Panel builders wire a control cabinet once and then change its relays for years. They need a plug-in socket with screw terminals for the 14-blade miniature four-pole relay, so that a relay can be swapped by hand while the wires stay put. Sockets stand side by side on a hat rail or are screwed to a panel, in dry cabinets at up to 55 °C. A suppressor module and a hold-down clip, both already on sale, must fit.

We make cabinet connection hardware and expect to sell 500,000 sockets a year. Our assembly line loads a product from one side only and cannot wait for a joint to set.

| Target or limit | Value |
|---|---|
| Size without relay | 35 mm wide, 95 high, 45 deep at most |
| Mass | 55 g at most |
| Factory cost | 1.50 euro at most |
| Relay blades | 2.6 x 0.5 x 6.4 mm; four columns 4.4 apart; rows 4.1, 6.3 and 6.35 apart; the last row (coil) has the outer two only |
| Pulling the relay | 60 N at most |
| Module | two 1 mm pins, 8 apart, 11.2 below the coil blades; key slot 2.3 x 8.5, centred 7.5 below them |
| Clip | 2 mm side pegs, 26.6 over their ends, 2.5 behind the relay's seat, 1.5 below the coil blades |
| Rail | IEC 60715, 35 mm, lips 1 or 1.5 thick; released by screwdriver at 20 N at most; survives 50 N |
| Panel | two M3 pan-head screws |
| Each terminal | one or two bare wires, 0.5 to 1.5 mm², solid or stranded; 1 N m and 80 N from the screwdriver |
| Current | 10 A in all four poles, 45 K rise at most |
| Insulation, 250 V | 3 mm clearance and 4 mm creepage between circuits; 4 kV impulse |
| Safety | 12 mm finger touches no live metal; UL 94 V-0 plastic around live parts |

The designer's answer:

## Fourteen wires in 35 mm of width

The clamps set the size. A square washer that bears on a wire at each side of an M3 screw is 6 mm wide. With its pocket and a wall, the pitch is 7.2 mm, so four clamps fill a 30 mm body.

| Question | Chosen | Alternative | Why it loses |
|---|---|---|---|
| Terminals | steps at both ends | one row of seven at each end | 7 x 7.2 = 50 mm wide |
| | | two flush rows at each end | at 35 mm the pitch is 8.75; 2.5 mm between 6.25 pockets won't pass a 3 mm insulated wire |
| Conductor layers | two | one | 4.4 - 2.8 = 1.6 mm between contacts, too little for a strip and its insulation |
| Conductor | brass strip, bronze contact | one piece of 0.4 mm bronze | the same 1.76 mm² would be 4.4 mm wide, the whole column pitch |
| Rail catch | slide with steel spring | moulded spring arm | 13 mm long and 1.2 thick, it strains 1.5 x 1.2 x 2.3 / 13² = 2.4%; at the 95 mm limit it could be long enough, but polyamide creeps under a standing load |
| Closing | six snap barbs | glue, or screws | glue has to set; screws add pieces and driving time to the cost |

The faces stand 19, 29.5 and 40 mm from the back. Their pads lie 9.5 below them. On the two upper steps a pad is therefore 1 mm above the next face down, and its wire leaves over that step; on the lowest, the wire leaves over the socket's end. A fourth step would reach 50.5 mm, past the 45 mm limit.

The top has rows of four, two and two clamps, which leaves a corner for a panel screw. At the bottom, terminal 9 is set back on a face at 23 mm to make room for the other one.

## Keeping the clamp's force out of the plastic

1 N m on an M3 screw gives about 1 / (0.2 x 0.003) = 1,700 N. On the thread's 5.03 mm² that is 330 MPa; with torsion it comes to about two thirds of the 640 MPa yield of class 8.8.

This force closes through washer, wire, pad and nut. A thread in the 0.8 mm strip would have 1.6 turns, so I put a bought square nut, 1.8 thick, behind the pad. A pocket 6.25 mm square stops the nut and the washer from turning.

The shank is 5.5 mm long. At 2 mm opening its tip is 2.7 below the pad's face, just past the nut's end at 2.6, so nearly the whole nut still carries. A solid 1.5 mm² wire is 1.4 thick. Unscrewed further, the screw leaves the nut at 3.9 mm of lift. The well is 5.3 wide and the head 5.6, so it stays captive. The screws must therefore go in from behind, which suits the line.

The driver's 80 N pushes on hollow posts behind the nuts. At their tops they have 5.6² - 12.6 = 18.8 mm², or 4.3 MPa.

## Getting 10 A past three rows of blades

The strips to the NC and coil blades run in a front layer, 20 mm from the back. Those to the NO and common blades run at 9.5 and rise behind their contacts. Each strip is 2.2 x 0.8 mm. Where no unbroken wall parts two strips, they lie about 4.4 mm or more apart.

The front nuts need posts too. Posts from the back cover would run into strips 5 to 8, which pass behind parts of all four top nuts. Two spacers therefore lie between the layers and carry the front one.

## Gripping a 0.5 mm blade

Each contact is a U of 0.4 x 2.8 mm bronze with two flared tongues, under 0.2 mm open. I estimate 4 N a tongue on a blade. The root stress is then 4 x 5 / (2.8 x 0.4² / 6) = 270 MPa, half the yield of hard bronze.

The U is 3.8 mm long, and two rows are only 4.1 apart. Its foot therefore sits 0.6 off the blade, away from the other row. The feet are then 5.3 apart, which leaves 1.5 mm for a wall and play. The foot has 1.4 mm of flat for one weld spot.

The module's contacts have the same U with tongues 0.7 open for the 1 mm pins.

## Jamming lips of 1 and 1.5 mm

Two fixed hooks go behind the rail's upper lip, and a sprung slide behind the lower one. Hooks and slide bear on the lips' edges with 20° wedges, which press either thickness against the rail seat.

The spring has 0.5 mm wire, a mean diameter of 2.3 and 14 active coils: 73,000 x 0.5⁴ / (8 x 2.3³ x 14) = 3.3 N/mm. From 13.2 mm free it gives 5.7 N at 11.5, and 13 N after the full 2.3 mm of travel. The nose catches 1.2 mm on a thin lip and 1.0 on a thick one, and lets go 1.5 and 1.7 mm below its upper stop.

## What each piece is made of

| Piece | Count | Material | Process | What it asks of the shape |
|---|---|---|---|---|
| Housing | 1 | PA6-GF30 V0 | injection moulding, slides on four sides | pockets open to the back, 0.5° draft |
| Cover | 1 | PA6-GF30 V0 | injection moulding, three slides | cored feet, hollow posts |
| Spacers | 2 | PA6-GF30 V0 | injection moulding | 1 mm plates, drafted posts |
| Latch | 1 | acetal | injection moulding | running play in its guides |
| Strips | 14, all different | brass C260, tinned | progressive die | one thickness, 0.65 inner bends |
| Receptacles, module contacts | 14 + 2 | phosphor bronze, tinned | progressive die | inner bends twice the thickness |
| Spring | 1 | stainless spring steel 301 | coiled | 9.2 mm at full travel, above 8 solid |
| Screws with washers, M3 x 5.5 | 14 | zinc-plated steel | bought | 5.6 mm head |
| Square nuts DIN 562 M3 | 14 | zinc-plated steel | bought | square pocket |

At 500,000 a year, moulds and dies cost less per socket than labour would. The cost aim keeps bronze to the contacts, where spring is needed, and makes the nuts and screws catalogue parts.

## Loading everything from behind

1. Beside the line, weld the contacts to the strips and tin them; add nut, screw and washer.
2. Lay the housing face down and put in circuits 1 to 4, 13 and 14.
3. Add both spacers, then circuits 5 to 12.
4. Also beside the line, lay the spring in the latch and slide both into the cover.
5. Press the cover home. A ramped tooth in the housing takes over the spring's end, and six barbs catch.

## Check against the brief

| Target | Verdict |
|---|---|
| Size | met: 32.4 x 84 x 40 mm, or 86.3 high with the latch pulled down |
| Mass | missed: I aimed at 48 g and estimate 68 g; screws, washers and nuts alone are about 15 g. I see no cheap way to save the 13 g over the limit: would 68 g do for you? |
| Cost | not costed: needs quotes for pieces, tools and line time before release; served by snaps, catalogue fasteners and little bronze |
| Relay blades | met: slots 2.9 x 0.8 on the grid; 2.7 mm free behind the blade tips |
| Pull 60 N | to be tested: 28 tongues x 4 N x 0.3 = 34 N; also the grip after many swaps, and the barbs' hold at 60 N |
| Module and clip | met: holes 8 apart, key slot 2.3 x 8.5 and pegs 26.6 over their ends, at the given places; the grip on the pins is to be tested |
| Rail | met on size for both lips; release about 13 N plus friction, to be tested with the 50 N |
| Panel | met: two slots about 3.5 x 6.5 mm, for a 3 mm shank and 5.6 mm head |
| Wires | solid met: 1.5 mm beside the shank at the tightest place, for a 1.4 mm wire; stranded 1.5 mm² is about 1.6 thick and must flatten there: to be tested, and the coil step cut back if it won't enter |
| 1 N m, 80 N | met for the screw, at two thirds of yield, and for the posts, at 4.3 MPa of roughly 100; to be tested for the nut's thread and the pocket walls under the torque, and for the spacer plate and cover floor under the posts |
| 10 A, 45 K | to be tested: 4 x 10² x 0.005 = 2 W, estimated 30 to 35 K; test a row with relays in 55 °C air, as contacts at 55 + 45 = 100 °C may lose grip |
| Insulation | missed at the relay's own blades: 4.4 - 2.6 = 1.8 mm between poles at the face, short of 3 and 4 mm. Your blade grid fixes this: may the limits apply behind the face only? There I estimate 4.2 mm or more, to be measured; 4 kV to be tested |
| Finger | to be tested with the jointed test finger, whose tip is narrower: a round 12 mm tip enters a 6.4 mm mouth by 0.9; the washer lies 2.5 inside |
| V-0 | V-0 resin for housing, cover and spacers; its rating at the thinnest walls, about 0.7 mm, is to be confirmed |

From the outer wire mouths to a plain side I estimate only 3.3 mm, too little where a metal end stop touches that side. The housing is therefore 1.2 mm thicker at each side, 3.3 + 1.2 = 4.5 mm, as pad and washer can shift a few tenths toward the wire. It is so only beside these mouths, in patches 5 mm long that start 8.5 mm or more from the back: thicker walls at the snaps would strain past the resin's limit.

Trade-offs I accept:
- The tightest wire way is the left one of terminal 9, beside the coil step. No terminal takes 2.5 mm², or 1.5 mm² in a ferrule.
- On the rail the socket resists sliding with only about 4 N, so a row needs end stops.
- Fourteen different strips need fourteen dies.

Still open: the snaps strain the housing wall by an estimated 1.1 to 1.5% once, up to this resin's limit. Before release the 0.45 mm barbs must be lowered, or the strain shown to stay below it.

design.py (build123d, millimetres) builds the pieces and their assembly, and ends with product, the parts list, where each made piece names the folder of its shop programs. Its other words: bodies: what moves as one, the first standing still; joins: how the copies of a body hold; joints: a tree, each at 0 in the pose drawn; flexible: thin and springy; stops: copies that meet at the end of a range; couples: gears, screws, belts and cables; springs: their two ends; order: each copy with the way it comes from, and how far; show: about six seconds of the product at work; stands: false if it is held, hung or bolted down; mounted: what a wall, door or bench holds; carries: the load of its use; yearly: how many are made in a year; spec: the ratings, loads, sizes and flows of such a product; tools: tool points with their payload.

FILE: design.py
"""Plug-in relay socket: 14 blades, screw-clamp terminals, for hat rail or panel."""
from math import isclose, radians, tan

from build123d import *


# In every piece but the contacts, screws and spring x runs across the socket, y up its length and z from its back to its face.
# Drafted blocks and cells are (left, right, lower, upper, top), measured at their foot.
WIDTH, LENGTH, WALL, DRAFT, PLAY = 30, 80, 1, 0.5, 0.2
SIDE, INSIDE, SLOPE = WIDTH / 2, WIDTH / 2 - WALL, tan(radians(DRAFT))
FLANGE, LOW, SHOULDER, FACE, HIGH, SKIN = 8.5, 19, 23, 29.5, 40, 1.2
BLOCK, STEP, CORNER, BARRIER_R, EDGE = 11.3, 7.9, 1, 1.2, 0.2
HIGH_Y, LEDGE_Y, COIL_Y, BLOCK_Y = 53.2, 66.8, 21.7, 21.1
TIERS = [  # left, right, inner end, outer end, face
    (-STEP, SIDE, HIGH_Y, LENGTH, LOW), (-STEP, SIDE, HIGH_Y, 72.4, FACE), (-SIDE, SIDE, HIGH_Y, 64.6, HIGH),
    (-SIDE, -BLOCK, HIGH_Y, LEDGE_Y, HIGH), (-SIDE, SIDE, LEDGE_Y, 12.9, SHOULDER),
    (-SIDE, STEP, COIL_Y, 8.4, FACE), (-SIDE, STEP, COIL_Y, 0, LOW)]

# Relay socket 14: blades 2.6 x 0.5 x 6.4, columns at 4.4, rows 4.1, 6.3 and 6.35 apart
COLUMNS = [4.4 * k for k in (1.5, 0.5, -0.5, -1.5)]
NC_ROW = 47.3
NO_ROW = NC_ROW - 4.1
COMMON_ROW = NO_ROW - 6.3
COIL_ROW = COMMON_ROW - 6.35
BLADES = dict(enumerate([(x, y) for y in (NC_ROW, NO_ROW, COMMON_ROW) for x in COLUMNS] + [(x, COIL_ROW) for x in COLUMNS[::3]], 1))
SLOT_W, SLOT_H, SLOT_LEAD = 2.9, 0.8, 0.25
GROOVE = [(38.1, FACE), (39.7, FACE - 1.5), (41, FACE - 1.5), (41.2, FACE)]
BORE_D, BORE_Y, KEY_W, KEY_L, KEY_Y = 4.7, 31.1, 2.3, 8.5, 23.1
MODULE_X, MODULE_Y, MODULE_D = 4, 19.4, 4
KEY_DEPTH, MODULE_DEPTH = 10.5, 3

# Fixing by M3 screws, and anchors for a hold-down clip
PANEL_SLOTS, PANEL_L, PANEL_W = [(-10.8, 71), (10.8, 9)], 6.5, 3.5
NOTCH_X, NOTCH_Y, NOTCH_W, NOTCH_BOSS_W, NOTCH_SEAT_W, NOTCH_SEAT = 13, 40, 3.5, 5.7, 6, 20
PEG_D, PEG_Y, PEG_Z, PEG_END = 2, 29, 27, 13.3
CLIP_HOLES, CLIP_D, CLIP_POCKET, CLIP_W, CLIP_FLOOR = [(33.2, 24.2), (33.2, 27)], 1.3, (47.4, 26.1), 3.2, 9.6
WINDOWS, WINDOW_L, WINDOW_H = [(10.5, 2.1), (49.6, 5.5), (69.5, 2.1)], 4.4, 2.3
WINDOW_INNER_H = 1.4  # the roof falls inward and keeps live metal 4 from the outside

# Terminals by number: x, y, the face of the tier, and the angle at which the screw stands
X1, X2, X3, X4 = [7.2 * k for k in (1.5, 0.5, -0.5, -1.5)]
Y_NC, Y_MID, Y_TOP = [58.7 + 7.9 * k for k in range(3)]
Y_COMMON, Y_COIL, Y_SET_BACK = LENGTH - Y_TOP, 14.2, 18.4
TERMINALS = {
    1: (X1, Y_NC, HIGH, 55), 2: (X2, Y_NC, HIGH, 20), 3: (X3, Y_NC, HIGH, 0), 4: (X4, Y_NC, HIGH, -40),
    5: (X1, Y_MID, FACE, 25), 6: (X1, Y_TOP, LOW, -25), 7: (X3, Y_TOP, LOW, -60), 8: (X3, Y_MID, FACE, -40),
    9: (X1, Y_SET_BACK, SHOULDER, 45), 10: (X2, Y_COMMON, LOW, 45), 11: (X3, Y_COMMON, LOW, 30), 12: (X4, Y_COMMON, LOW, 45),
    13: (0, Y_COIL, FACE, -40), 14: (X4, Y_COIL, FACE, 90)}
WELL_D, MOUTH_W, MOUTH_H, MOUTH_AT, BARRIER_AT, PAD_SINK = 5.3, 6.1, 3, 4.1, 5.5, 9.5
LEAD_L, LEAD_H = 0.5, 1.8
CHEEK, CHEEK_L, CHEEK_FOOT, CHEEK_TOP = 1.2, 5, -3, 8  # thicker sides beside the outer mouths, foot and top from the pad

# Screw clamps (IEC 60999-1) for one or two wires: 0.5 to 1.5 mm2 bare, or 0.25 to 1 mm2 in ferrules
WIRE_WAY = 1.7  # on each side of the screw: a 1 mm2 ferrule (DIN 46228) before crimping
THREAD, PITCH, SCREW_L, NECK_D, NECK_L, TIP_ROOM = 3, 0.5, 5.5, 2.6, 1, 0.5  # shank
HEAD_D, HEAD_RIM, HEAD_H, DRIVE_W, DRIVE_DEPTH = 5.6, 1.3, 2.3, 1.1, 1.1
CROSS_L, CROSS_FLOOR, CROSS_DEPTH = 3.6, 1.3, 1.8
PAD, PAD_W, WASHER_T, WASHER_HOLE, OPENING = 5.6, 6, 0.8, 2.7, 2
NUT_W, NUT_H, PAD_HOLE = 5.5, 1.8, 3.2  # square nut DIN 562
STRIP_T, STRIP_W, STRIP_R = 0.8, 2.2, 0.65
RUN_OUT = SCREW_L - WASHER_T - STRIP_T  # the lift at which the screw leaves its nut and turns free, its tip still in the pad
RIM = RUN_OUT + WASHER_T + HEAD_RIM + PITCH  # above the pad: the well's rim keeps the free screw captive

# Conductors: a front layer at the contacts' seat, and a rear layer that passes behind it
SEAT, REAR, DROP_AT, RISE_AT, SEAT_END = FACE - PAD_SINK, LOW - PAD_SINK, 3.8, 1.2, 1
NC, NO, COMMON, COIL = (1, 2, 3, 4), (5, 6, 7, 8), (9, 10, 11, 12), (13, 14)
CONTACT_Y, FLUSH_X, FLUSH_Y = 19.9, (PAD_W - STRIP_W) / 2, (PAD - STRIP_W) / 2
MODULES = {13: (MODULE_X, CONTACT_Y), 14: (-MODULE_X, CONTACT_Y)}
APART = 4.4  # strips with no unbroken wall between them: 4 of creepage, and their play
INNER, OUTER = [(APART + STRIP_W) * k for k in (0.5, 1.5)]
UPPER_JOINT, LOWER_JOINT = 50.2, 29.3  # where housing and spacers meet
TWIN, FAN_FROM, STAGGER, FAN_TO, INNER_TO, OUTER_TO = 1.8, 58.3, 0.7, 54.1, 52, 48.4
NC_TURN, COMMON_TURN, COIL_TURN = 53, 25, 23.5
LANES = {  # corners in plan, from the pad
    **{n: [(x, Y_NC), (x, NC_TURN)] for n, x in zip(NC, (X2 + 2 * INNER, X2, X3, X3 - 2 * INNER))},
    5: [(X1 + FLUSH_X, Y_MID), (X1 + FLUSH_X, 57), (OUTER, 52.4), (OUTER, OUTER_TO)],
    **{n: [(x, Y_TOP - FLUSH_Y), (X2 + s * TWIN, Y_TOP - FLUSH_Y), (X2 + s * TWIN, FAN_FROM - s * STAGGER),
           (s * INNER, FAN_TO), (s * INNER, INNER_TO), (BLADES[n][0], UPPER_JOINT)] for n, x, s in ((6, X1, 1), (7, X3, -1))},
    8: [(X3 - FLUSH_X, Y_MID), (X3 - FLUSH_X, 61.1), (-OUTER, 56.8), (-OUTER, OUTER_TO)],
    **{n: [TERMINALS[n][:2], (TERMINALS[n][0], LOWER_JOINT + 2 * PLAY)] for n in (9, 12)},
    **{n: [(x, Y_COMMON), (x, COMMON_TURN + WALL), (BLADES[n][0], LOWER_JOINT)] for n, x in ((10, X2), (11, X3))},
    13: [(0, Y_COIL + FLUSH_Y), (MODULE_X, Y_COIL + FLUSH_Y), (MODULE_X, COIL_TURN)],
    14: [(X4, Y_COIL), (X4, CONTACT_Y), MODULES[14], (-MODULE_X, COIL_TURN)]}
IN_COLUMN = {NC_ROW: 50.6, NO_ROW: 46.2, COMMON_ROW: 33.9, COIL_ROW: 27}  # where a lane has reached its blade's column

# Spring contacts: a U with a flat foot for the spot weld; each tongue's middle line from the foot's middle
LEAF_T, LEAF_W, LEAF_R, LEAF_SIDE, KNEE, FOOT_AT = 0.4, 2.8, 0.8, 1.7, 2, 0.6
ROOT = [(LEAF_SIDE, LEAF_T / 2), (LEAF_SIDE, KNEE)]
BLADE_TONGUES = [ROOT + [(0.8, 5.2), (1.45, 6.4)], ROOT + [(-0.5, 5.2), (0.25, 6.4)]]  # 0.15 open, for a 0.5 blade
MODULE_TONGUES = 2 * [ROOT + [(0.45, 5.2), (0.95, 6.1)]]  # 0.7 open, for a 1 mm pin

# Inside of the housing
HOLLOW, CHAMBER_TOP, UPPER_CEILING, LOWER_CEILING, NC_CEILING = FLANGE - SKIN, 27, 17.2, 16, 25
POCKET, CHAMBER_W, CHAMBER_L, CHANNEL_W, RISER_L = PAD_W + 0.25, 3.7, 4.4, 2.8, 1.4
END, PARTITION = Y_COMMON - POCKET / 2 - REAR * SLOPE, COLUMNS[0] - COLUMNS[1] - CHAMBER_W
WAIST_FROM, WAIST_TO, LEDGE_FROM = 23.1, 54.6, 63
OUTER_BAY, INNER_BAY = [(x - CHAMBER_W / 2, x + CHAMBER_W / 2) for x in COLUMNS[:2]]
UPPER_ROOM = [(-INSIDE, INSIDE, UPPER_JOINT, Y_NC + POCKET / 2)]
LOWER_ROOM = [(-INSIDE, 6.6, 9.7, WAIST_FROM + WALL), (-INSIDE, INSIDE, WAIST_FROM, LOWER_JOINT)]
SPINE = (COMMON_TURN, 52.6)  # the middle partition runs on into both rooms, until the inner strips are apart
CORINGS = [  # these keep the walls thin
    *[(a, b, c, d, top - SKIN) for a, b in ((0.5, 3.2), (4, 6.7)) for c, d, top in ((LEDGE_FROM, 70.5, FACE), (71.3, 76.6, LOW))],
    (-INSIDE, -7.8, LEDGE_FROM, 65.8, FACE - SKIN), (-INSIDE, -7, 18.4, 20.4, FACE - SKIN),
    (-6.6, -4.2, 10.2, 17.2, FACE - SKIN), (4.2, 6.6, 10.2, 16.6, FACE - SKIN)]
PAIRED_CORINGS = [  # and their mirror images
    *[(*bay, 50.9, WAIST_TO, FACE - SKIN) for bay in (INNER_BAY, (5.8, 10.4))], (2.3, 10.4, WAIST_FROM, 27, FACE - SKIN),
    *[(9.3, INSIDE, *ends, SHOULDER - SKIN) for ends in ((WAIST_FROM, 36.2), (43.8, WAIST_TO))],
    *[(COLUMNS[0], INSIDE, *ends, REAR) for ends in ((WAIST_FROM, 32), (48, WAIST_TO))],
    *[(*bay, *cell) for bay in (INNER_BAY, OUTER_BAY)
      for cell in ((28, 34.1, UPPER_CEILING), (COMMON_ROW, NO_ROW, LOWER_CEILING), (NC_ROW, NC_TURN, UPPER_CEILING))]]
NUT_WALLS = [(-7.7, 7.7, END, 9.7), (-7.7, 0.6, 70.4, LENGTH - END)]
FENCE_W, FENCE_FOOT, FENCE_TOP, RIB_W, POST_BORE = 0.9, 6.3, REAR + 2, 1.1, 4
FENCE = [(X2, 76.2), (X2, FAN_FROM), (0, FAN_TO), (0, SPINE[1] + PLAY)]  # between strips 6 and 7
PROPS = [(X4 - FLUSH_X, Y_NC), (COLUMNS[0], 27.5), (COLUMNS[3], 27.5)]  # ribs behind the spacers, where no strip backs them

# DIN foot, for hat rail 35 (IEC 60715) with lips of 1 to 1.5: the latch's spring jams the lips between two wedges and the floor
RAIL_LOWER, RAIL_RECESS, RAIL_FLOOR = 15.7, 35.5, 3.6
RAIL_UPPER, DECK = RAIL_LOWER + RAIL_RECESS, RAIL_FLOOR + SKIN
HOOK_H, HOOK_REACH, HOOK_W, WEDGE, WEDGE_H = RAIL_FLOOR - 1.6, 2, 5, tan(radians(20)), 0.7
COVER_SIDE, COVER_END, BARB, BARB_LAND, BARB_PLAY = INSIDE - 0.1, END + 0.15, 0.45, 0.4, 0.1
FOOT_CORINGS = [(-12.6, -6.1, 3.7, 14.5), (6.1, 8, 3.7, 14.5), (-12.6, 12.6, 52.5, 66.5), (-7.8, 12.6, 67.7, 76.3)]
LATCH_W, LATCH_TAIL, EYE_D, EYE_Y = 6.8, 4, 4.8, -0.6
ROOF, STROKE, WING_W, WING_T, WING_END = 3.4, 2.3, 9.2, 1.6, 14.7
LATCH_T, NOSE_ROOT, NOSE, NOSE_LEAD, RAMP_L, RAMP_H = ROOF - PLAY / 2, RAIL_LOWER + 1, 1, 0.15, 1.8, 1.6
SPRING_D, SPRING_WIRE, SPRING_L, SPRING_FREE, SPRING_COILS, SPRING_Z = 2.8, 0.5, 11.5, 13.2, 14, 1.9
TOOTH_W, TOOTH_RAMP = 1.4, 0.6
NEST_W, NEST_Y, NEST_FLOOR, SLIT_W = SPRING_D + PLAY, END - 0.3, 0.8, TOOTH_W + 2 * PLAY


def box(left, right, lower, upper, foot, top, mode=Mode.ADD):
    with Locations(((left + right) / 2, (lower + upper) / 2, (foot + top) / 2)):
        Box(abs(right - left), abs(upper - lower), abs(top - foot), mode=mode)


def patch(left, right, lower, upper):
    with BuildSketch() as plan:
        with Locations(((left + right) / 2, (lower + upper) / 2)):
            Rectangle(abs(right - left), abs(upper - lower))
    return plan.sketch


def square(x, y, w, h=None):
    return patch(x - w / 2, x + w / 2, y - (h or w) / 2, y + (h or w) / 2)


def oval(x, y, d, length=0, angle=90):
    with BuildSketch() as plan:
        with Locations((x, y)):
            SlotOverall(length, d, rotation=angle) if length else Circle(d / 2)
    return plan.sketch


def band(points, width):
    """A band of even width along a line, with mitred corners."""
    points = [Vector(p) for p in points]
    normals = [(b - a).normalized().rotate(Axis.Z, 90) for a, b in zip(points, points[1:])]
    mitres = [(a + b) * (width / 2 / (1 + a.dot(b))) for a, b in zip(normals[:1] + normals, normals + normals[-1:])]
    with BuildSketch() as plan:
        Polygon(*[p - m for p, m in zip(points, mitres)], *[p + m for p, m in zip(points, mitres)][::-1], align=None)
    return plan.sketch


def drafted(plan, top, foot=0, mode=Mode.ADD):
    """Extrudes a plan from foot to top, narrowing by the draft; slides form the socket's two sides, which need none."""
    solid = extrude(plan, abs(top - foot), mode=Mode.PRIVATE).solid()
    sides = solid.faces().filter_by(Plane.YZ).filter_by(lambda face: isclose(abs(face.center().X), SIDE))
    solid = solid.draft(solid.faces().filter_by(Plane.XY, reverse=True) - sides, Plane.XY, DRAFT)
    add((solid if top > foot else solid.mirror(Plane.XY)).moved(Pos(Z=foot)), mode=mode)


def core(plan, top, foot=0):
    drafted(plan, top, foot, Mode.SUBTRACT)


def prism(profile, plane, width, mode=Mode.ADD):
    with BuildSketch(plane) as section:
        Polygon(*profile, align=None)
    extrude(section.sketch, width / 2, both=True, mode=mode)


def folded(line, thickness, radius):
    """The edge of a bent strip, from its middle line in y and z."""
    with BuildSketch(Plane.YZ) as edge:
        with BuildLine():
            FilletPolyline(*line, radius=radius + thickness / 2) if len(line) > 2 else Line(*line)
        trace(line_width=thickness)
    return edge.sketch


def inward(n):
    """The way in y from a terminal to the relay."""
    return -1 if n in NC + NO else 1


def pad(n):
    x, y, face, _ = TERMINALS[n]
    return x, y, face - PAD_SINK


def seat(n):
    """The middle of a receptacle's foot, which lies off its blade, up the socket in the NC and common rows, down it in the others."""
    x, y = BLADES[n]
    return x, y + (FOOT_AT if n in NC + COMMON else -FOOT_AT)


def level(n):
    return SEAT if n in NC + COIL else REAR


def lane(n):
    """A strip's way in plan, from its pad to under its receptacle."""
    x, y = BLADES[n]
    return [*LANES[n], (x, IN_COLUMN[y]), (x, seat(n)[1] + inward(n) * SEAT_END)]


def fold_line(n):
    """A strip's middle line from the side: pad, drop to its layer, run, rise to the seat."""
    (_, y, z), row, way = pad(n), BLADES[n][1], inward(n)
    line = [(y - way * PAD / 2, z)]
    if z > level(n):
        line += [(y + way * DROP_AT, z), (y + way * DROP_AT, level(n))]
    if level(n) == REAR:
        line += [(row - way * RISE_AT, REAR), (row - way * RISE_AT, SEAT)]
    line += [(lane(n)[-1][1], SEAT)]
    return [(y, z - STRIP_T / 2) for y, z in line]


def tier(left, right, inner, outer, face):
    """A terminal block, rounded along the edge where the wires come in, its side edges broken."""
    with BuildPart() as block:
        drafted(patch(left, right, inner, outer), face)
        fillet(block.edges().group_by(Axis.Z)[-1].sort_by(Axis.Y)[-1 if outer > inner else 0], BARRIER_R)
        sides = block.edges().group_by(Axis.Z)[-1].filter_by(Axis.Y)
        chamfer(sides, EDGE)
    add(block.part)


def housing_form():
    """The housing's outside, before it is cored from the back."""
    with BuildPart() as form:
        drafted(patch(-SIDE, SIDE, 0, LENGTH), FLANGE)
        chamfer([form.edges().sort_by_distance(p)[0] for p in ((-SIDE, LENGTH, FLANGE / 2), (SIDE, 0, FLANGE / 2))], CORNER)
        for block in TIERS:
            tier(*block)
        drafted(patch(-SIDE, 0, HIGH_Y, LEDGE_Y), FACE)
        drafted(patch(-BLOCK, BLOCK, BLOCK_Y, HIGH_Y + WALL), FACE)

        # thicker sides keep a metal end stop off the outer wire mouths; they stay above the walls that the snaps bend
        for n in TERMINALS:
            x, y, z = pad(n)
            if abs(x) > STEP:
                s = x / abs(x)
                box(s * INSIDE, s * (SIDE + CHEEK), y, y - inward(n) * CHEEK_L, max(z + CHEEK_FOOT, FLANGE), z + CHEEK_TOP)

        # relay face: cross groove, lead-ins of the slots, centre hole, key and pin holes of the module
        prism(GROOVE, Plane.YZ, WIDTH, Mode.SUBTRACT)
        with BuildSketch(Plane.XY.offset(FACE)):
            with Locations(*BLADES.values()):
                Rectangle(SLOT_W + 2 * SLOT_LEAD, SLOT_H + 2 * SLOT_LEAD)
        extrude(amount=-SLOT_LEAD, taper=45, mode=Mode.SUBTRACT)
        core(oval(0, BORE_Y, BORE_D), FACE - KEY_DEPTH, FACE)
        core(square(0, KEY_Y, KEY_W, KEY_L), FACE - KEY_DEPTH, FACE)

        # each side: fixing notch, peg and holes for the clip, windows for the cover's barbs
        for s in (-1, 1):
            core(oval(s * MODULE_X, MODULE_Y, MODULE_D), FACE - MODULE_DEPTH, FACE)
            core(notch(s, NOTCH_SEAT_W), NOTCH_SEAT, FACE)
            with BuildSketch(Plane.YZ.offset(s * CLIP_FLOOR)):
                with Locations((PEG_Y, PEG_Z)):
                    Circle(PEG_D / 2)
            extrude(amount=s * (PEG_END - CLIP_FLOOR))
            chamfer(form.edges().filter_by(GeomType.CIRCLE).sort_by_distance((s * PEG_END, PEG_Y, PEG_Z))[0], PLAY)
            with BuildSketch(Plane.YZ.offset(s * CLIP_FLOOR)):
                with Locations(*CLIP_HOLES):
                    Circle(CLIP_D / 2)
                with Locations(CLIP_POCKET):
                    Rectangle(CLIP_W, CLIP_W)
            extrude(amount=s * SIDE, mode=Mode.SUBTRACT)
            for y, z in WINDOWS:
                window = [(INSIDE - PLAY, z), (SIDE, z), (SIDE, z + WINDOW_H), (INSIDE - PLAY, z + WINDOW_INNER_H)]
                prism([(s * x, z) for x, z in window], Plane.XZ.offset(-y), WINDOW_L, Mode.SUBTRACT)

        # wire mouths, recessed between barriers that thin toward the wire
        flank = [(THREAD / 2 + WIRE_WAY, -LEAD_H), (THREAD / 2 + WIRE_WAY, MOUTH_H), (MOUTH_W / 2, PAD_SINK)]
        for n in TERMINALS:
            with BuildPart(mode=Mode.SUBTRACT):
                prism(mouth(n), Plane.YZ.offset(pad(n)[0]), WIDTH)
                prism(flank + [(-x, up) for x, up in flank[::-1]], Plane(pad(n), (1, 0, 0), (0, -1, 0)), WIDTH, Mode.INTERSECT)
                if n == 9:  # the coil tier's side is its barrier
                    core(patch(0, STEP, 0, COIL_Y), FACE)

        # countersinks of the panel slots
        for x, y in PANEL_SLOTS:
            extrude(oval(x, y, PANEL_W + 4 * EDGE, PANEL_L + 4 * EDGE).moved(Pos(Z=FLANGE)), -2 * EDGE, taper=45, mode=Mode.SUBTRACT)
    return form.part


def notch(s, width):
    return oval(s * SIDE, NOTCH_Y, width, 2 * (SIDE - NOTCH_X) + width, 0)


def pocket(n):
    """A screw pocket's width at the housing's back."""
    return POCKET + 2 * pad(n)[2] * SLOPE


def spine(play=0):
    return patch(-PARTITION / 2 - play, PARTITION / 2 + play, SPINE[0] - play, SPINE[1] + play)


def mouth(n):
    """A wire's way from the side, on to the pad's far end; its floor falls to the next tier, or is chamfered where there is none."""
    (_, y, z), throat, clear = pad(n), -PAD / 2, 2 * MOUTH_AT
    if z >= SEAT:  # the sill is part of the housing and has no seam
        floor = [(MOUTH_AT - LEAD_L, 0), (MOUTH_AT, PAD_SINK - HIGH + FACE), (clear, PAD_SINK - HIGH + FACE)]
    else:
        floor = [(BARRIER_AT - LEAD_L, 0), (BARRIER_AT, -LEAD_H), (clear, -LEAD_H)]
    profile = [(throat, 0), *floor, (clear, PAD_SINK), (MOUTH_AT, PAD_SINK), (MOUTH_AT, MOUTH_H), (throat, MOUTH_H)]
    return [(y - inward(n) * out, z + up) for out, up in profile]


def make_housing():
    with BuildPart() as housing:
        add(housing_form())

        # the hollow for the cover, and the rail recess; the notches' bosses reach into the rail's trough
        core(patch(-INSIDE, INSIDE, END, LENGTH - END), HOLLOW)
        box(-SIDE, SIDE, RAIL_LOWER, RAIL_UPPER, 0, RAIL_FLOOR, Mode.SUBTRACT)
        with BuildPart():
            for s in (-1, 1):
                drafted(notch(s, NOTCH_BOSS_W), 0, HOLLOW)
            drafted(patch(-SIDE, SIDE, 0, LENGTH), FLANGE, mode=Mode.INTERSECT)
        for s in (-1, 1):
            core(notch(s, NOTCH_W + 2 * NOTCH_SEAT * SLOPE), NOTCH_SEAT)
        for x, y in PANEL_SLOTS:
            core(oval(x, y, PANEL_W + PLAY, PANEL_L + PLAY), FLANGE, HOLLOW)

        # the partitions of the end tiers run on past the nuts, those of the relay past the rear strips
        for wall in NUT_WALLS:
            box(*wall, DECK + PLAY / 2, HOLLOW)
        box(COLUMNS[3], COLUMNS[0], *SPINE, FENCE_FOOT, HOLLOW)

        # the latch passes through the lower wall; the ramp of its tooth takes the spring over as the cover goes on
        box(-LATCH_W / 2 - PLAY, LATCH_W / 2 + PLAY, 0, COVER_END, 0, ROOF + PLAY / 2, Mode.SUBTRACT)
        prism([(PLAY, 0), (END - TOOTH_RAMP, 0), (END, TOOTH_RAMP), (END, RAIL_FLOOR), (PLAY, RAIL_FLOOR)], Plane.YZ, TOOTH_W)

        # rooms for the spacers, the fence's groove, corings, and chambers for the module's contacts
        with BuildPart(mode=Mode.SUBTRACT):
            for room in UPPER_ROOM + LOWER_ROOM:
                drafted(patch(*room) - spine(), UPPER_CEILING if room in UPPER_ROOM else LOWER_CEILING)
            drafted(square(0, Y_NC, X1 - X4, pocket(NC[0])), NC_CEILING)
            drafted(band(FENCE[:2], FENCE_W + 3 * PLAY).moved(Pos(Y=2 * PLAY)), FENCE_TOP + PLAY)
            for *cell, top in CORINGS + [(s * a, s * b, *rest) for a, b, *rest in PAIRED_CORINGS for s in (-1, 1)]:
                drafted(patch(*cell), top)
            for x, y in MODULES.values():
                drafted(square(x, y, CHAMBER_L, LEAF_W + 3 * PLAY), FACE - MODULE_DEPTH)

        # for each circuit: screw pocket and well, channel, slots for the strip's uprights and bends, receptacle chamber
        for n, (column, row) in BLADES.items():
            (x, y, z), start = pad(n), lane(n)[0]
            with BuildPart(mode=Mode.SUBTRACT):
                drafted(square(x, y, pocket(n)), z + RIM)
                drafted(oval(x, y, WELL_D), z + PAD_SINK, z + RIM)
                drafted(band(lane(n), CHANNEL_W), level(n))
                if z > level(n):
                    for reach, top in ((DROP_AT + STRIP_T, z), (DROP_AT + 2 * STRIP_T, level(n) + STRIP_R)):
                        drafted(band([start, (start[0], y + inward(n) * reach)], CHANNEL_W), top if n in NC else z)
                if level(n) == REAR:
                    drafted(square(column, row - inward(n) * RISE_AT, CHAMBER_W, RISER_L), SEAT)
                    drafted(band(lane(n)[-2:], CHANNEL_W), REAR + STRIP_R)
                drafted(square(*seat(n), CHAMBER_W, CHAMBER_L), CHAMBER_TOP)

        # blade slots
        with BuildSketch(Plane.XY.offset(CHAMBER_TOP)):
            with Locations(*BLADES.values()):
                Rectangle(SLOT_W, SLOT_H)
        extrude(amount=FACE - CHAMBER_TOP, mode=Mode.SUBTRACT)
    return housing.part


def beds(numbers, foot):
    """Ribs behind the strips and hollow posts behind their nuts"""
    for n in numbers:
        x, y, z = pad(n)
        top = z - STRIP_T - NUT_H
        drafted(band(lane(n), RIB_W), level(n) - STRIP_T, foot)
        extrude(square(x, y, POCKET).moved(Pos(Z=top)), NUT_H, mode=Mode.SUBTRACT)
        drafted(square(x, y, PAD + 2 * (z - foot) * SLOPE), top, foot)
        core(oval(x, y, POST_BORE), min(foot, z + WASHER_T - SCREW_L - TIP_ROOM), top)


def make_cover():
    with BuildPart() as cover:
        box(-COVER_SIDE, COVER_SIDE, COVER_END, LENGTH - COVER_END, RAIL_FLOOR, DECK)

        # two feet, with the rail recess between them
        for ends in ((COVER_END, RAIL_LOWER), (RAIL_UPPER, LENGTH - COVER_END)):
            drafted(patch(-COVER_SIDE, COVER_SIDE, *ends), 0, RAIL_FLOOR)
        for cell in FOOT_CORINGS:
            core(patch(*cell), ROOF)

        # beds for the rear strips, stools that take the relay's push behind their receptacles, ribs behind the spacers
        beds(NO + COMMON, DECK)
        for n in NO + COMMON:
            drafted(square(*seat(n), STRIP_W, 2 * SEAT_END), SEAT - STRIP_T, DECK)
        for x in COLUMNS:
            drafted(band([(x, COMMON_ROW), (x, NO_ROW)], RIB_W), REAR - STRIP_T, DECK)
        for x, y in PROPS:
            drafted(square(x, y, SKIN, PAD), REAR, DECK)

        # sleeves take the panel screws' force
        for x, y in PANEL_SLOTS:
            drafted(oval(x, y, PANEL_W + 2 * WALL, PANEL_L + 2 * WALL), HOLLOW, DECK)
            core(oval(x, y, PANEL_W + PLAY / 2, PANEL_L + PLAY / 2), HOLLOW)

        # each side: fixed rail hook, room for the boss, three barbs
        tip = RAIL_UPPER - HOOK_REACH
        hook = [(tip, 0), (RAIL_UPPER + WALL, 0), (RAIL_UPPER + WALL, HOOK_H + WEDGE_H), (RAIL_UPPER, HOOK_H + WEDGE_H),
                (RAIL_UPPER - WEDGE * WEDGE_H, HOOK_H), (tip + WALL, HOOK_H), (tip, HOOK_H - LEAD_L)]
        for s in (-1, 1):
            prism(hook, Plane.YZ.offset(s * (COVER_SIDE - PLAY - HOOK_W / 2)), HOOK_W)
            core(notch(s, NOTCH_BOSS_W + 2 * PLAY), DECK)
            for y, sill in WINDOWS:
                root, z, top = COVER_SIDE - WALL, sill + BARB_PLAY, sill + BARB_PLAY + WINDOW_INNER_H
                barb = [(root, RAIL_FLOOR), (COVER_SIDE, RAIL_FLOOR)] if z > DECK else [(root, z)]
                barb += [(COVER_SIDE, z), (COVER_SIDE + BARB, z), (COVER_SIDE + BARB, z + BARB_LAND), (COVER_SIDE, top), (root, top)]
                prism([(s * x, z) for x, z in barb], Plane.XZ.offset(-y), WINDOW_L - 2 * PLAY)

        # T-slot for the latch; its end is the latch's upper stop
        box(-LATCH_W / 2 - PLAY, LATCH_W / 2 + PLAY, 0, RAIL_LOWER, 0, ROOF, Mode.SUBTRACT)
        add(latch_way(), mode=Mode.SUBTRACT)
    return cover.part


def latch_way():
    with BuildPart() as way:
        drafted(square(0, WING_T / 2 - LATCH_T, WING_W + 3 * PLAY, WING_T + PLAY + 2 * WING_END * SLOPE), WING_END)
    return way.part.rotate(Axis.X, -90)


def spacer(numbers, rooms):
    """Lies on the rear layer of strips and carries the front layer"""
    with BuildPart() as piece:
        for left, right, lower, upper in rooms:
            box(left + PLAY, right - PLAY, lower + PLAY, upper - PLAY, REAR, REAR + WALL)
        extrude(spine(PLAY), REAR + WALL, mode=Mode.SUBTRACT)
        for n in numbers:
            extrude(band(lane(n)[-2:], STRIP_W).moved(Pos(Z=REAR)), WALL)
        beds(numbers, REAR + WALL)
    return piece.part


def make_upper_spacer():
    with BuildPart() as piece:
        add(spacer(NC, UPPER_ROOM))
        drafted(band(FENCE, FENCE_W), FENCE_FOOT, REAR)
        drafted(band([FENCE[0], (X2, Y_NC + PAD / 2 - PLAY)], FENCE_W), FENCE_TOP, REAR)
    return piece.part


def make_lower_spacer():
    return spacer(COIL, LOWER_ROOM)


def make_latch():
    tip = NOSE_ROOT + NOSE
    with BuildPart() as latch:
        # nose: ramp, catch face with a self-locking lead, and the wedge that bears on the rail's edge
        prism([(-LATCH_TAIL, 0), (tip - RAMP_L, 0), (tip, RAMP_H), (tip, HOOK_H - NOSE_LEAD), (NOSE_ROOT, HOOK_H),
               (NOSE_ROOT - WEDGE * (LATCH_T - HOOK_H), LATCH_T), (-LATCH_TAIL, LATCH_T)], Plane.YZ, LATCH_W)
        box(-WING_W / 2, WING_W / 2, END + STROKE + LATCH_T * SLOPE, WING_END, LATCH_T - WING_T, LATCH_T)
        # the nest holds the spring between its ends until the housing's tooth enters the slit
        box(-NEST_W / 2, NEST_W / 2, NEST_Y, END + SPRING_L, NEST_FLOOR, LATCH_T, Mode.SUBTRACT)
        box(-SLIT_W / 2, SLIT_W / 2, EYE_Y, END + SPRING_L, 0, LATCH_T, Mode.SUBTRACT)
        # screwdriver eye
        with BuildSketch():
            with Locations((0, EYE_Y)):
                Circle(EYE_D / 2)
            split(bisect_by=Plane.XZ)
        extrude(amount=LATCH_T, mode=Mode.SUBTRACT)
    return latch.part


def make_spring():
    with BuildPart() as spring:
        with BuildSketch():
            Circle(SPRING_D / 2)
            Circle(SPRING_D / 2 - SPRING_WIRE, mode=Mode.SUBTRACT)
        extrude(amount=SPRING_L)
    return spring.part


def strip_plan(n, way):
    """Pad and lane of a strip, about its screw."""
    x, y, _ = pad(n)
    with BuildSketch() as plan:
        Rectangle(PAD_W, PAD)
        add(band([(a - x, b - y) for a, b in way], STRIP_W))
        fillet(plan.vertices(), STRIP_T / 2)
    return plan.sketch


def make_strip(n):
    """The conductor of terminal n, from its pad to its receptacle's seat"""
    _, y, z = pad(n)
    with BuildPart() as strip:
        extrude(folded([(a - y, b - z) for a, b in fold_line(n)], STRIP_T, STRIP_R), WIDTH, both=True)
        extrude(strip_plan(n, lane(n)), HIGH, both=True, mode=Mode.INTERSECT)
        Hole(PAD_HOLE / 2)
    return strip.part


def contact(near, far):
    """A U with two flared spring tongues."""
    with BuildPart() as piece:
        extrude(folded([(-y, z) for y, z in near[::-1]] + far, LEAF_T, LEAF_R), LEAF_W / 2, both=True)
    return piece.part


def make_receptacle():
    return contact(*BLADE_TONGUES)


def make_module_contact():
    return contact(*MODULE_TONGUES)


def make_washer():
    """The terminal screw's square washer, caught on its neck by the thread, which is rolled afterwards."""
    with BuildPart() as washer:
        extrude(square(0, 0, PAD_W), WASHER_T)
        chamfer(washer.edges().filter_by(Axis.Z), EDGE)
        Hole(WASHER_HOLE / 2)
    return washer.part


def make_nut():
    """Square nut behind a pad; the pocket keeps it from turning"""
    with BuildPart() as nut:
        extrude(square(0, 0, NUT_W), NUT_H)
        Hole(THREAD / 2)
    return nut.part


def make_screw():
    """M3 terminal screw with a slot and cross recess, and a plain neck for its washer."""
    with BuildPart() as screw:
        with BuildSketch(Plane.XZ):
            with BuildLine():
                Polyline((0, HEAD_H), (0, -SCREW_L), (NECK_D / 2, -SCREW_L), (THREAD / 2, PITCH / 2 - SCREW_L), (THREAD / 2, -NECK_L),
                         (NECK_D / 2, -NECK_L), (NECK_D / 2, 0), (HEAD_D / 2, 0), (HEAD_D / 2, HEAD_RIM))
                TangentArc((0, HEAD_H), (HEAD_D / 2, HEAD_RIM), tangent=(1, 0))
            make_face()
        revolve(axis=Axis.Z)
        box(-HEAD_D, HEAD_D, -DRIVE_W / 2, DRIVE_W / 2, HEAD_H - DRIVE_DEPTH, HEAD_H, Mode.SUBTRACT)
        wing = [(CROSS_FLOOR / 2, HEAD_H - CROSS_DEPTH), (CROSS_L / 2, HEAD_H)]
        for plane in (Plane.XZ, Plane.YZ):
            prism(wing + [(-x, z) for x, z in wing[::-1]], plane, DRIVE_W, Mode.SUBTRACT)
    return screw.part


# The socket hangs upright, its face toward -y
HUNG = Location((0, 0, LATCH_TAIL), (90, 0, 0))
FRONT, BACK, DOWN = [0, -1, 0], [0, 1, 0], [0, 0, -1]


def hung(x, y, z):
    return [x, -z, y + LATCH_TAIL]


if __name__ == "__main__":
    receptacle, module_contact = make_receptacle(), make_module_contact()
    screw, washer, nut = make_screw(), make_washer(), make_nut()
    pads = {n: HUNG * Pos(*pad(n)) for n in TERMINALS}
    assembly = Compound(children=[
        HUNG * make_housing(),  # Housing-1
        HUNG * make_cover(),  # Cover-1
        HUNG * make_upper_spacer(),  # Upper spacer-1
        HUNG * make_lower_spacer(),  # Lower spacer-1
        HUNG * make_latch(),  # Latch-1
        HUNG * Location((0, END, SPRING_Z), (-90, 0, 0)) * make_spring(),  # Spring-1
        pads[1] * make_strip(1),  # Strip 1-1
        pads[2] * make_strip(2),  # Strip 2-1
        pads[3] * make_strip(3),  # Strip 3-1
        pads[4] * make_strip(4),  # Strip 4-1
        pads[5] * make_strip(5),  # Strip 5-1
        pads[6] * make_strip(6),  # Strip 6-1
        pads[7] * make_strip(7),  # Strip 7-1
        pads[8] * make_strip(8),  # Strip 8-1
        pads[9] * make_strip(9),  # Strip 9-1
        pads[10] * make_strip(10),  # Strip 10-1
        pads[11] * make_strip(11),  # Strip 11-1
        pads[12] * make_strip(12),  # Strip 12-1
        pads[13] * make_strip(13),  # Strip 13-1
        pads[14] * make_strip(14),  # Strip 14-1
        *[HUNG * Location((*seat(n), SEAT), 0 if n in NC + COMMON else 180) * receptacle for n in BLADES],  # Receptacle
        *[HUNG * Location((x, y, SEAT), 90) * module_contact for x, y in MODULES.values()],  # Module contact
        *[pads[n] * Pos(Z=-STRIP_T - NUT_H) * nut for n in TERMINALS],  # Square nut
        *[pads[n] * Pos(Z=OPENING) * washer for n in TERMINALS],  # Clamp washer
        *[pads[n] * Location((0, 0, OPENING + WASHER_T), TERMINALS[n][3]) * screw for n in TERMINALS],  # Terminal screw
    ])


def circuit(n):
    """Builds one circuit aside: contacts welded on the strip, then the nut, and the screw with its washer."""
    contacts = [f"Receptacle-{n}"] + ([f"Module contact-{COIL.index(n) + 1}"] if n in COIL else [])
    return {"group": f"circuit {n}", "steps": [
        {"put": [f"Strip {n}-1"]},
        {"put": contacts, "from": FRONT, "travel": 20},
        {"put": [f"Square nut-{n}"], "from": BACK, "travel": 15},
        {"put": [f"Terminal screw-{n}", f"Clamp washer-{n}"], "from": FRONT, "travel": 25}]}


# A screw's angle with its washer on the pad, on a 0.5 mm2 wire, and where it leaves the nut
SHUT, ON_WIRE, UNDONE = [360 * (OPENING - lift) / PITCH for lift in (0, 0.8, RUN_OUT)]
SEMS = {"bought": "terminal screw M3 x 5.5 with captive square washer (SEMS), class 8.8", "material": "steel", "finish": "zinc steel"}
MOULDED = {"material": "PA6-GF30 V0", "finish": "black plastic"}
product = {
    "name": "Plug-in relay socket, 14 blades, screw terminals",
    "yearly": 500000,
    "pieces": {
        "Housing": {"folder": "housing", **MOULDED},
        "Cover": {"folder": "cover", **MOULDED},
        "Upper spacer": {"folder": "upper_spacer", **MOULDED},
        "Lower spacer": {"folder": "lower_spacer", **MOULDED},
        "Latch": {"folder": "latch", "material": "acetal (POM)", "finish": "#8c161c plastic"},
        "Spring": {"folder": "spring", "material": "stainless spring steel 301", "finish": "stainless steel"},
        **{f"Strip {n}": {"folder": f"strip_{n}", "material": "brass C260", "finish": "tin"} for n in TERMINALS},
        "Square nut": {"bought": "square nut DIN 562 M3", "material": "steel", "finish": "zinc steel", "threads": [
            {"male": False, "d": THREAD, "pitch": PITCH, "from": [0, 0, NUT_H], "to": [0, 0, 0]}]},
        "Receptacle": {"folder": "receptacle", "material": "phosphor bronze", "finish": "tin", "flexible": True},
        "Module contact": {"folder": "module_contact", "material": "phosphor bronze", "finish": "tin", "flexible": True},
        "Clamp washer": SEMS,
        "Terminal screw": {**SEMS, "threads": [
            {"male": True, "d": THREAD, "pitch": PITCH, "from": [0, 0, -NECK_L], "to": [0, 0, -SCREW_L]}]}},
    "bodies": {"socket": ["Housing-1"], "latch": ["Latch-1"],
               **{f"screw {n}": [f"Terminal screw-{n}"] for n in TERMINALS},
               **{f"washer {n}": [f"Clamp washer-{n}"] for n in TERMINALS}},
    "joins": [["Cover-1", "Housing-1", "snap"],
              *[[f"Receptacle-{n}", f"Strip {n}-1", "weld"] for n in TERMINALS],  # one resistance spot, 0.8 across, clear of the bends
              *[[f"Module contact-{k}", f"Strip {n}-1", "weld"] for k, n in enumerate(COIL, 1)]],
    "joints": [
        {"name": "latch", "type": "slide", "on": "socket", "moves": "latch", "at": hung(0, WING_END, SPRING_Z), "axis": DOWN, "range": [0, STROKE]},
        *[{"name": f"clamp {n}", "type": "slide", "on": "socket", "moves": f"washer {n}", "at": hung(*pad(n)), "axis": BACK,
           "range": [OPENING - RUN_OUT, OPENING]} for n in TERMINALS],
        *[{"name": f"screw {n}", "type": "hinge", "on": f"washer {n}", "moves": f"screw {n}", "at": hung(*pad(n)), "axis": BACK,
           "range": [UNDONE, SHUT]} for n in TERMINALS]],
    # a screw turns in its washer, and its thread carries both up and down
    "couples": [{"follows": f"clamp {n}", "drive": f"screw {n}", "ratio": PITCH / 360, "between": [f"Square nut-{n}", f"Terminal screw-{n}"]}
                for n in TERMINALS],
    "stops": [{"joint": "latch", "at": 0, "between": ["Latch-1", "Cover-1"]},
              {"joint": "latch", "at": STROKE, "between": ["Latch-1", "Housing-1"]},
              *[{"joint": f"clamp {n}", "at": OPENING, "between": [f"Clamp washer-{n}", f"Strip {n}-1"]} for n in TERMINALS]],
    "springs": [{"copy": "Spring-1", "from": ["socket", hung(0, END, SPRING_Z)], "to": ["latch", hung(0, END + SPRING_L, SPRING_Z)]}],
    "order": [
        {"put": ["Housing-1"]},
        *[step for n in NC + COIL for step in (circuit(n), {"put": [f"@circuit {n}"], "from": BACK, "travel": 45})],
        {"put": ["Upper spacer-1", "Lower spacer-1"], "from": BACK, "travel": 35},
        *[step for n in NO + COMMON for step in (circuit(n), {"put": [f"@circuit {n}"], "from": BACK, "travel": 35})],
        {"group": "back", "steps": [
            {"put": ["Cover-1"]},
            {"group": "slider", "steps": [{"put": ["Latch-1"]}, {"put": ["Spring-1"], "from": FRONT, "travel": 6}]},
            {"put": ["@slider"], "from": DOWN, "travel": 20}]},
        {"put": ["@back"], "from": BACK, "travel": 25}],
    "show": [{"move": {"latch": STROKE}, "seconds": 0.8}, {"move": {"latch": 0}, "seconds": 0.4},
             {"move": {f"screw {n}": ON_WIRE for n in NC + COIL}, "seconds": 2.2},
             {"move": {f"screw {n}": 0 for n in NC + COIL}, "seconds": 2.2}],
    "stands": False,
    "mounted": ["Cover-1"],  # the rail also bears on the latch and on the housing's side walls
    "carries": [{"on": ["Housing-1"], "newtons": 60, "way": FRONT}],  # a relay is pulled out
    "spec": {"size": [WIDTH + 2 * CHEEK, HIGH, LENGTH + LATCH_TAIL],
             "grams": 68,
             "mates": [["Cover-1", "DIN foot"], ["Housing-1", "relay socket 14"]],
             "swap": {"pull": FRONT, "grip": "Housing-1", "release": "latch", "live": False, "tools": True},
             "loads": [{"joint": "screw 1", "newton_metres": 1}, {"joint": "latch", "newtons": 50},
                       *[{"on": f"Terminal screw-{n}", "newtons": 80, "way": BACK} for n in (4, 6)]],  # a screwdriver's push
             "volts": 250, "amps": 10, "hz": 50, "cooling": "AN", "ip": 20,
             "bil_kv": 4,  # over 4 mm between circuits, through air and along surfaces
             "ka": 1,  # prospective, behind the panel's 10 A fuse
             "watts_lost": 2}}  # four poles of 5 milliohms at 10 A
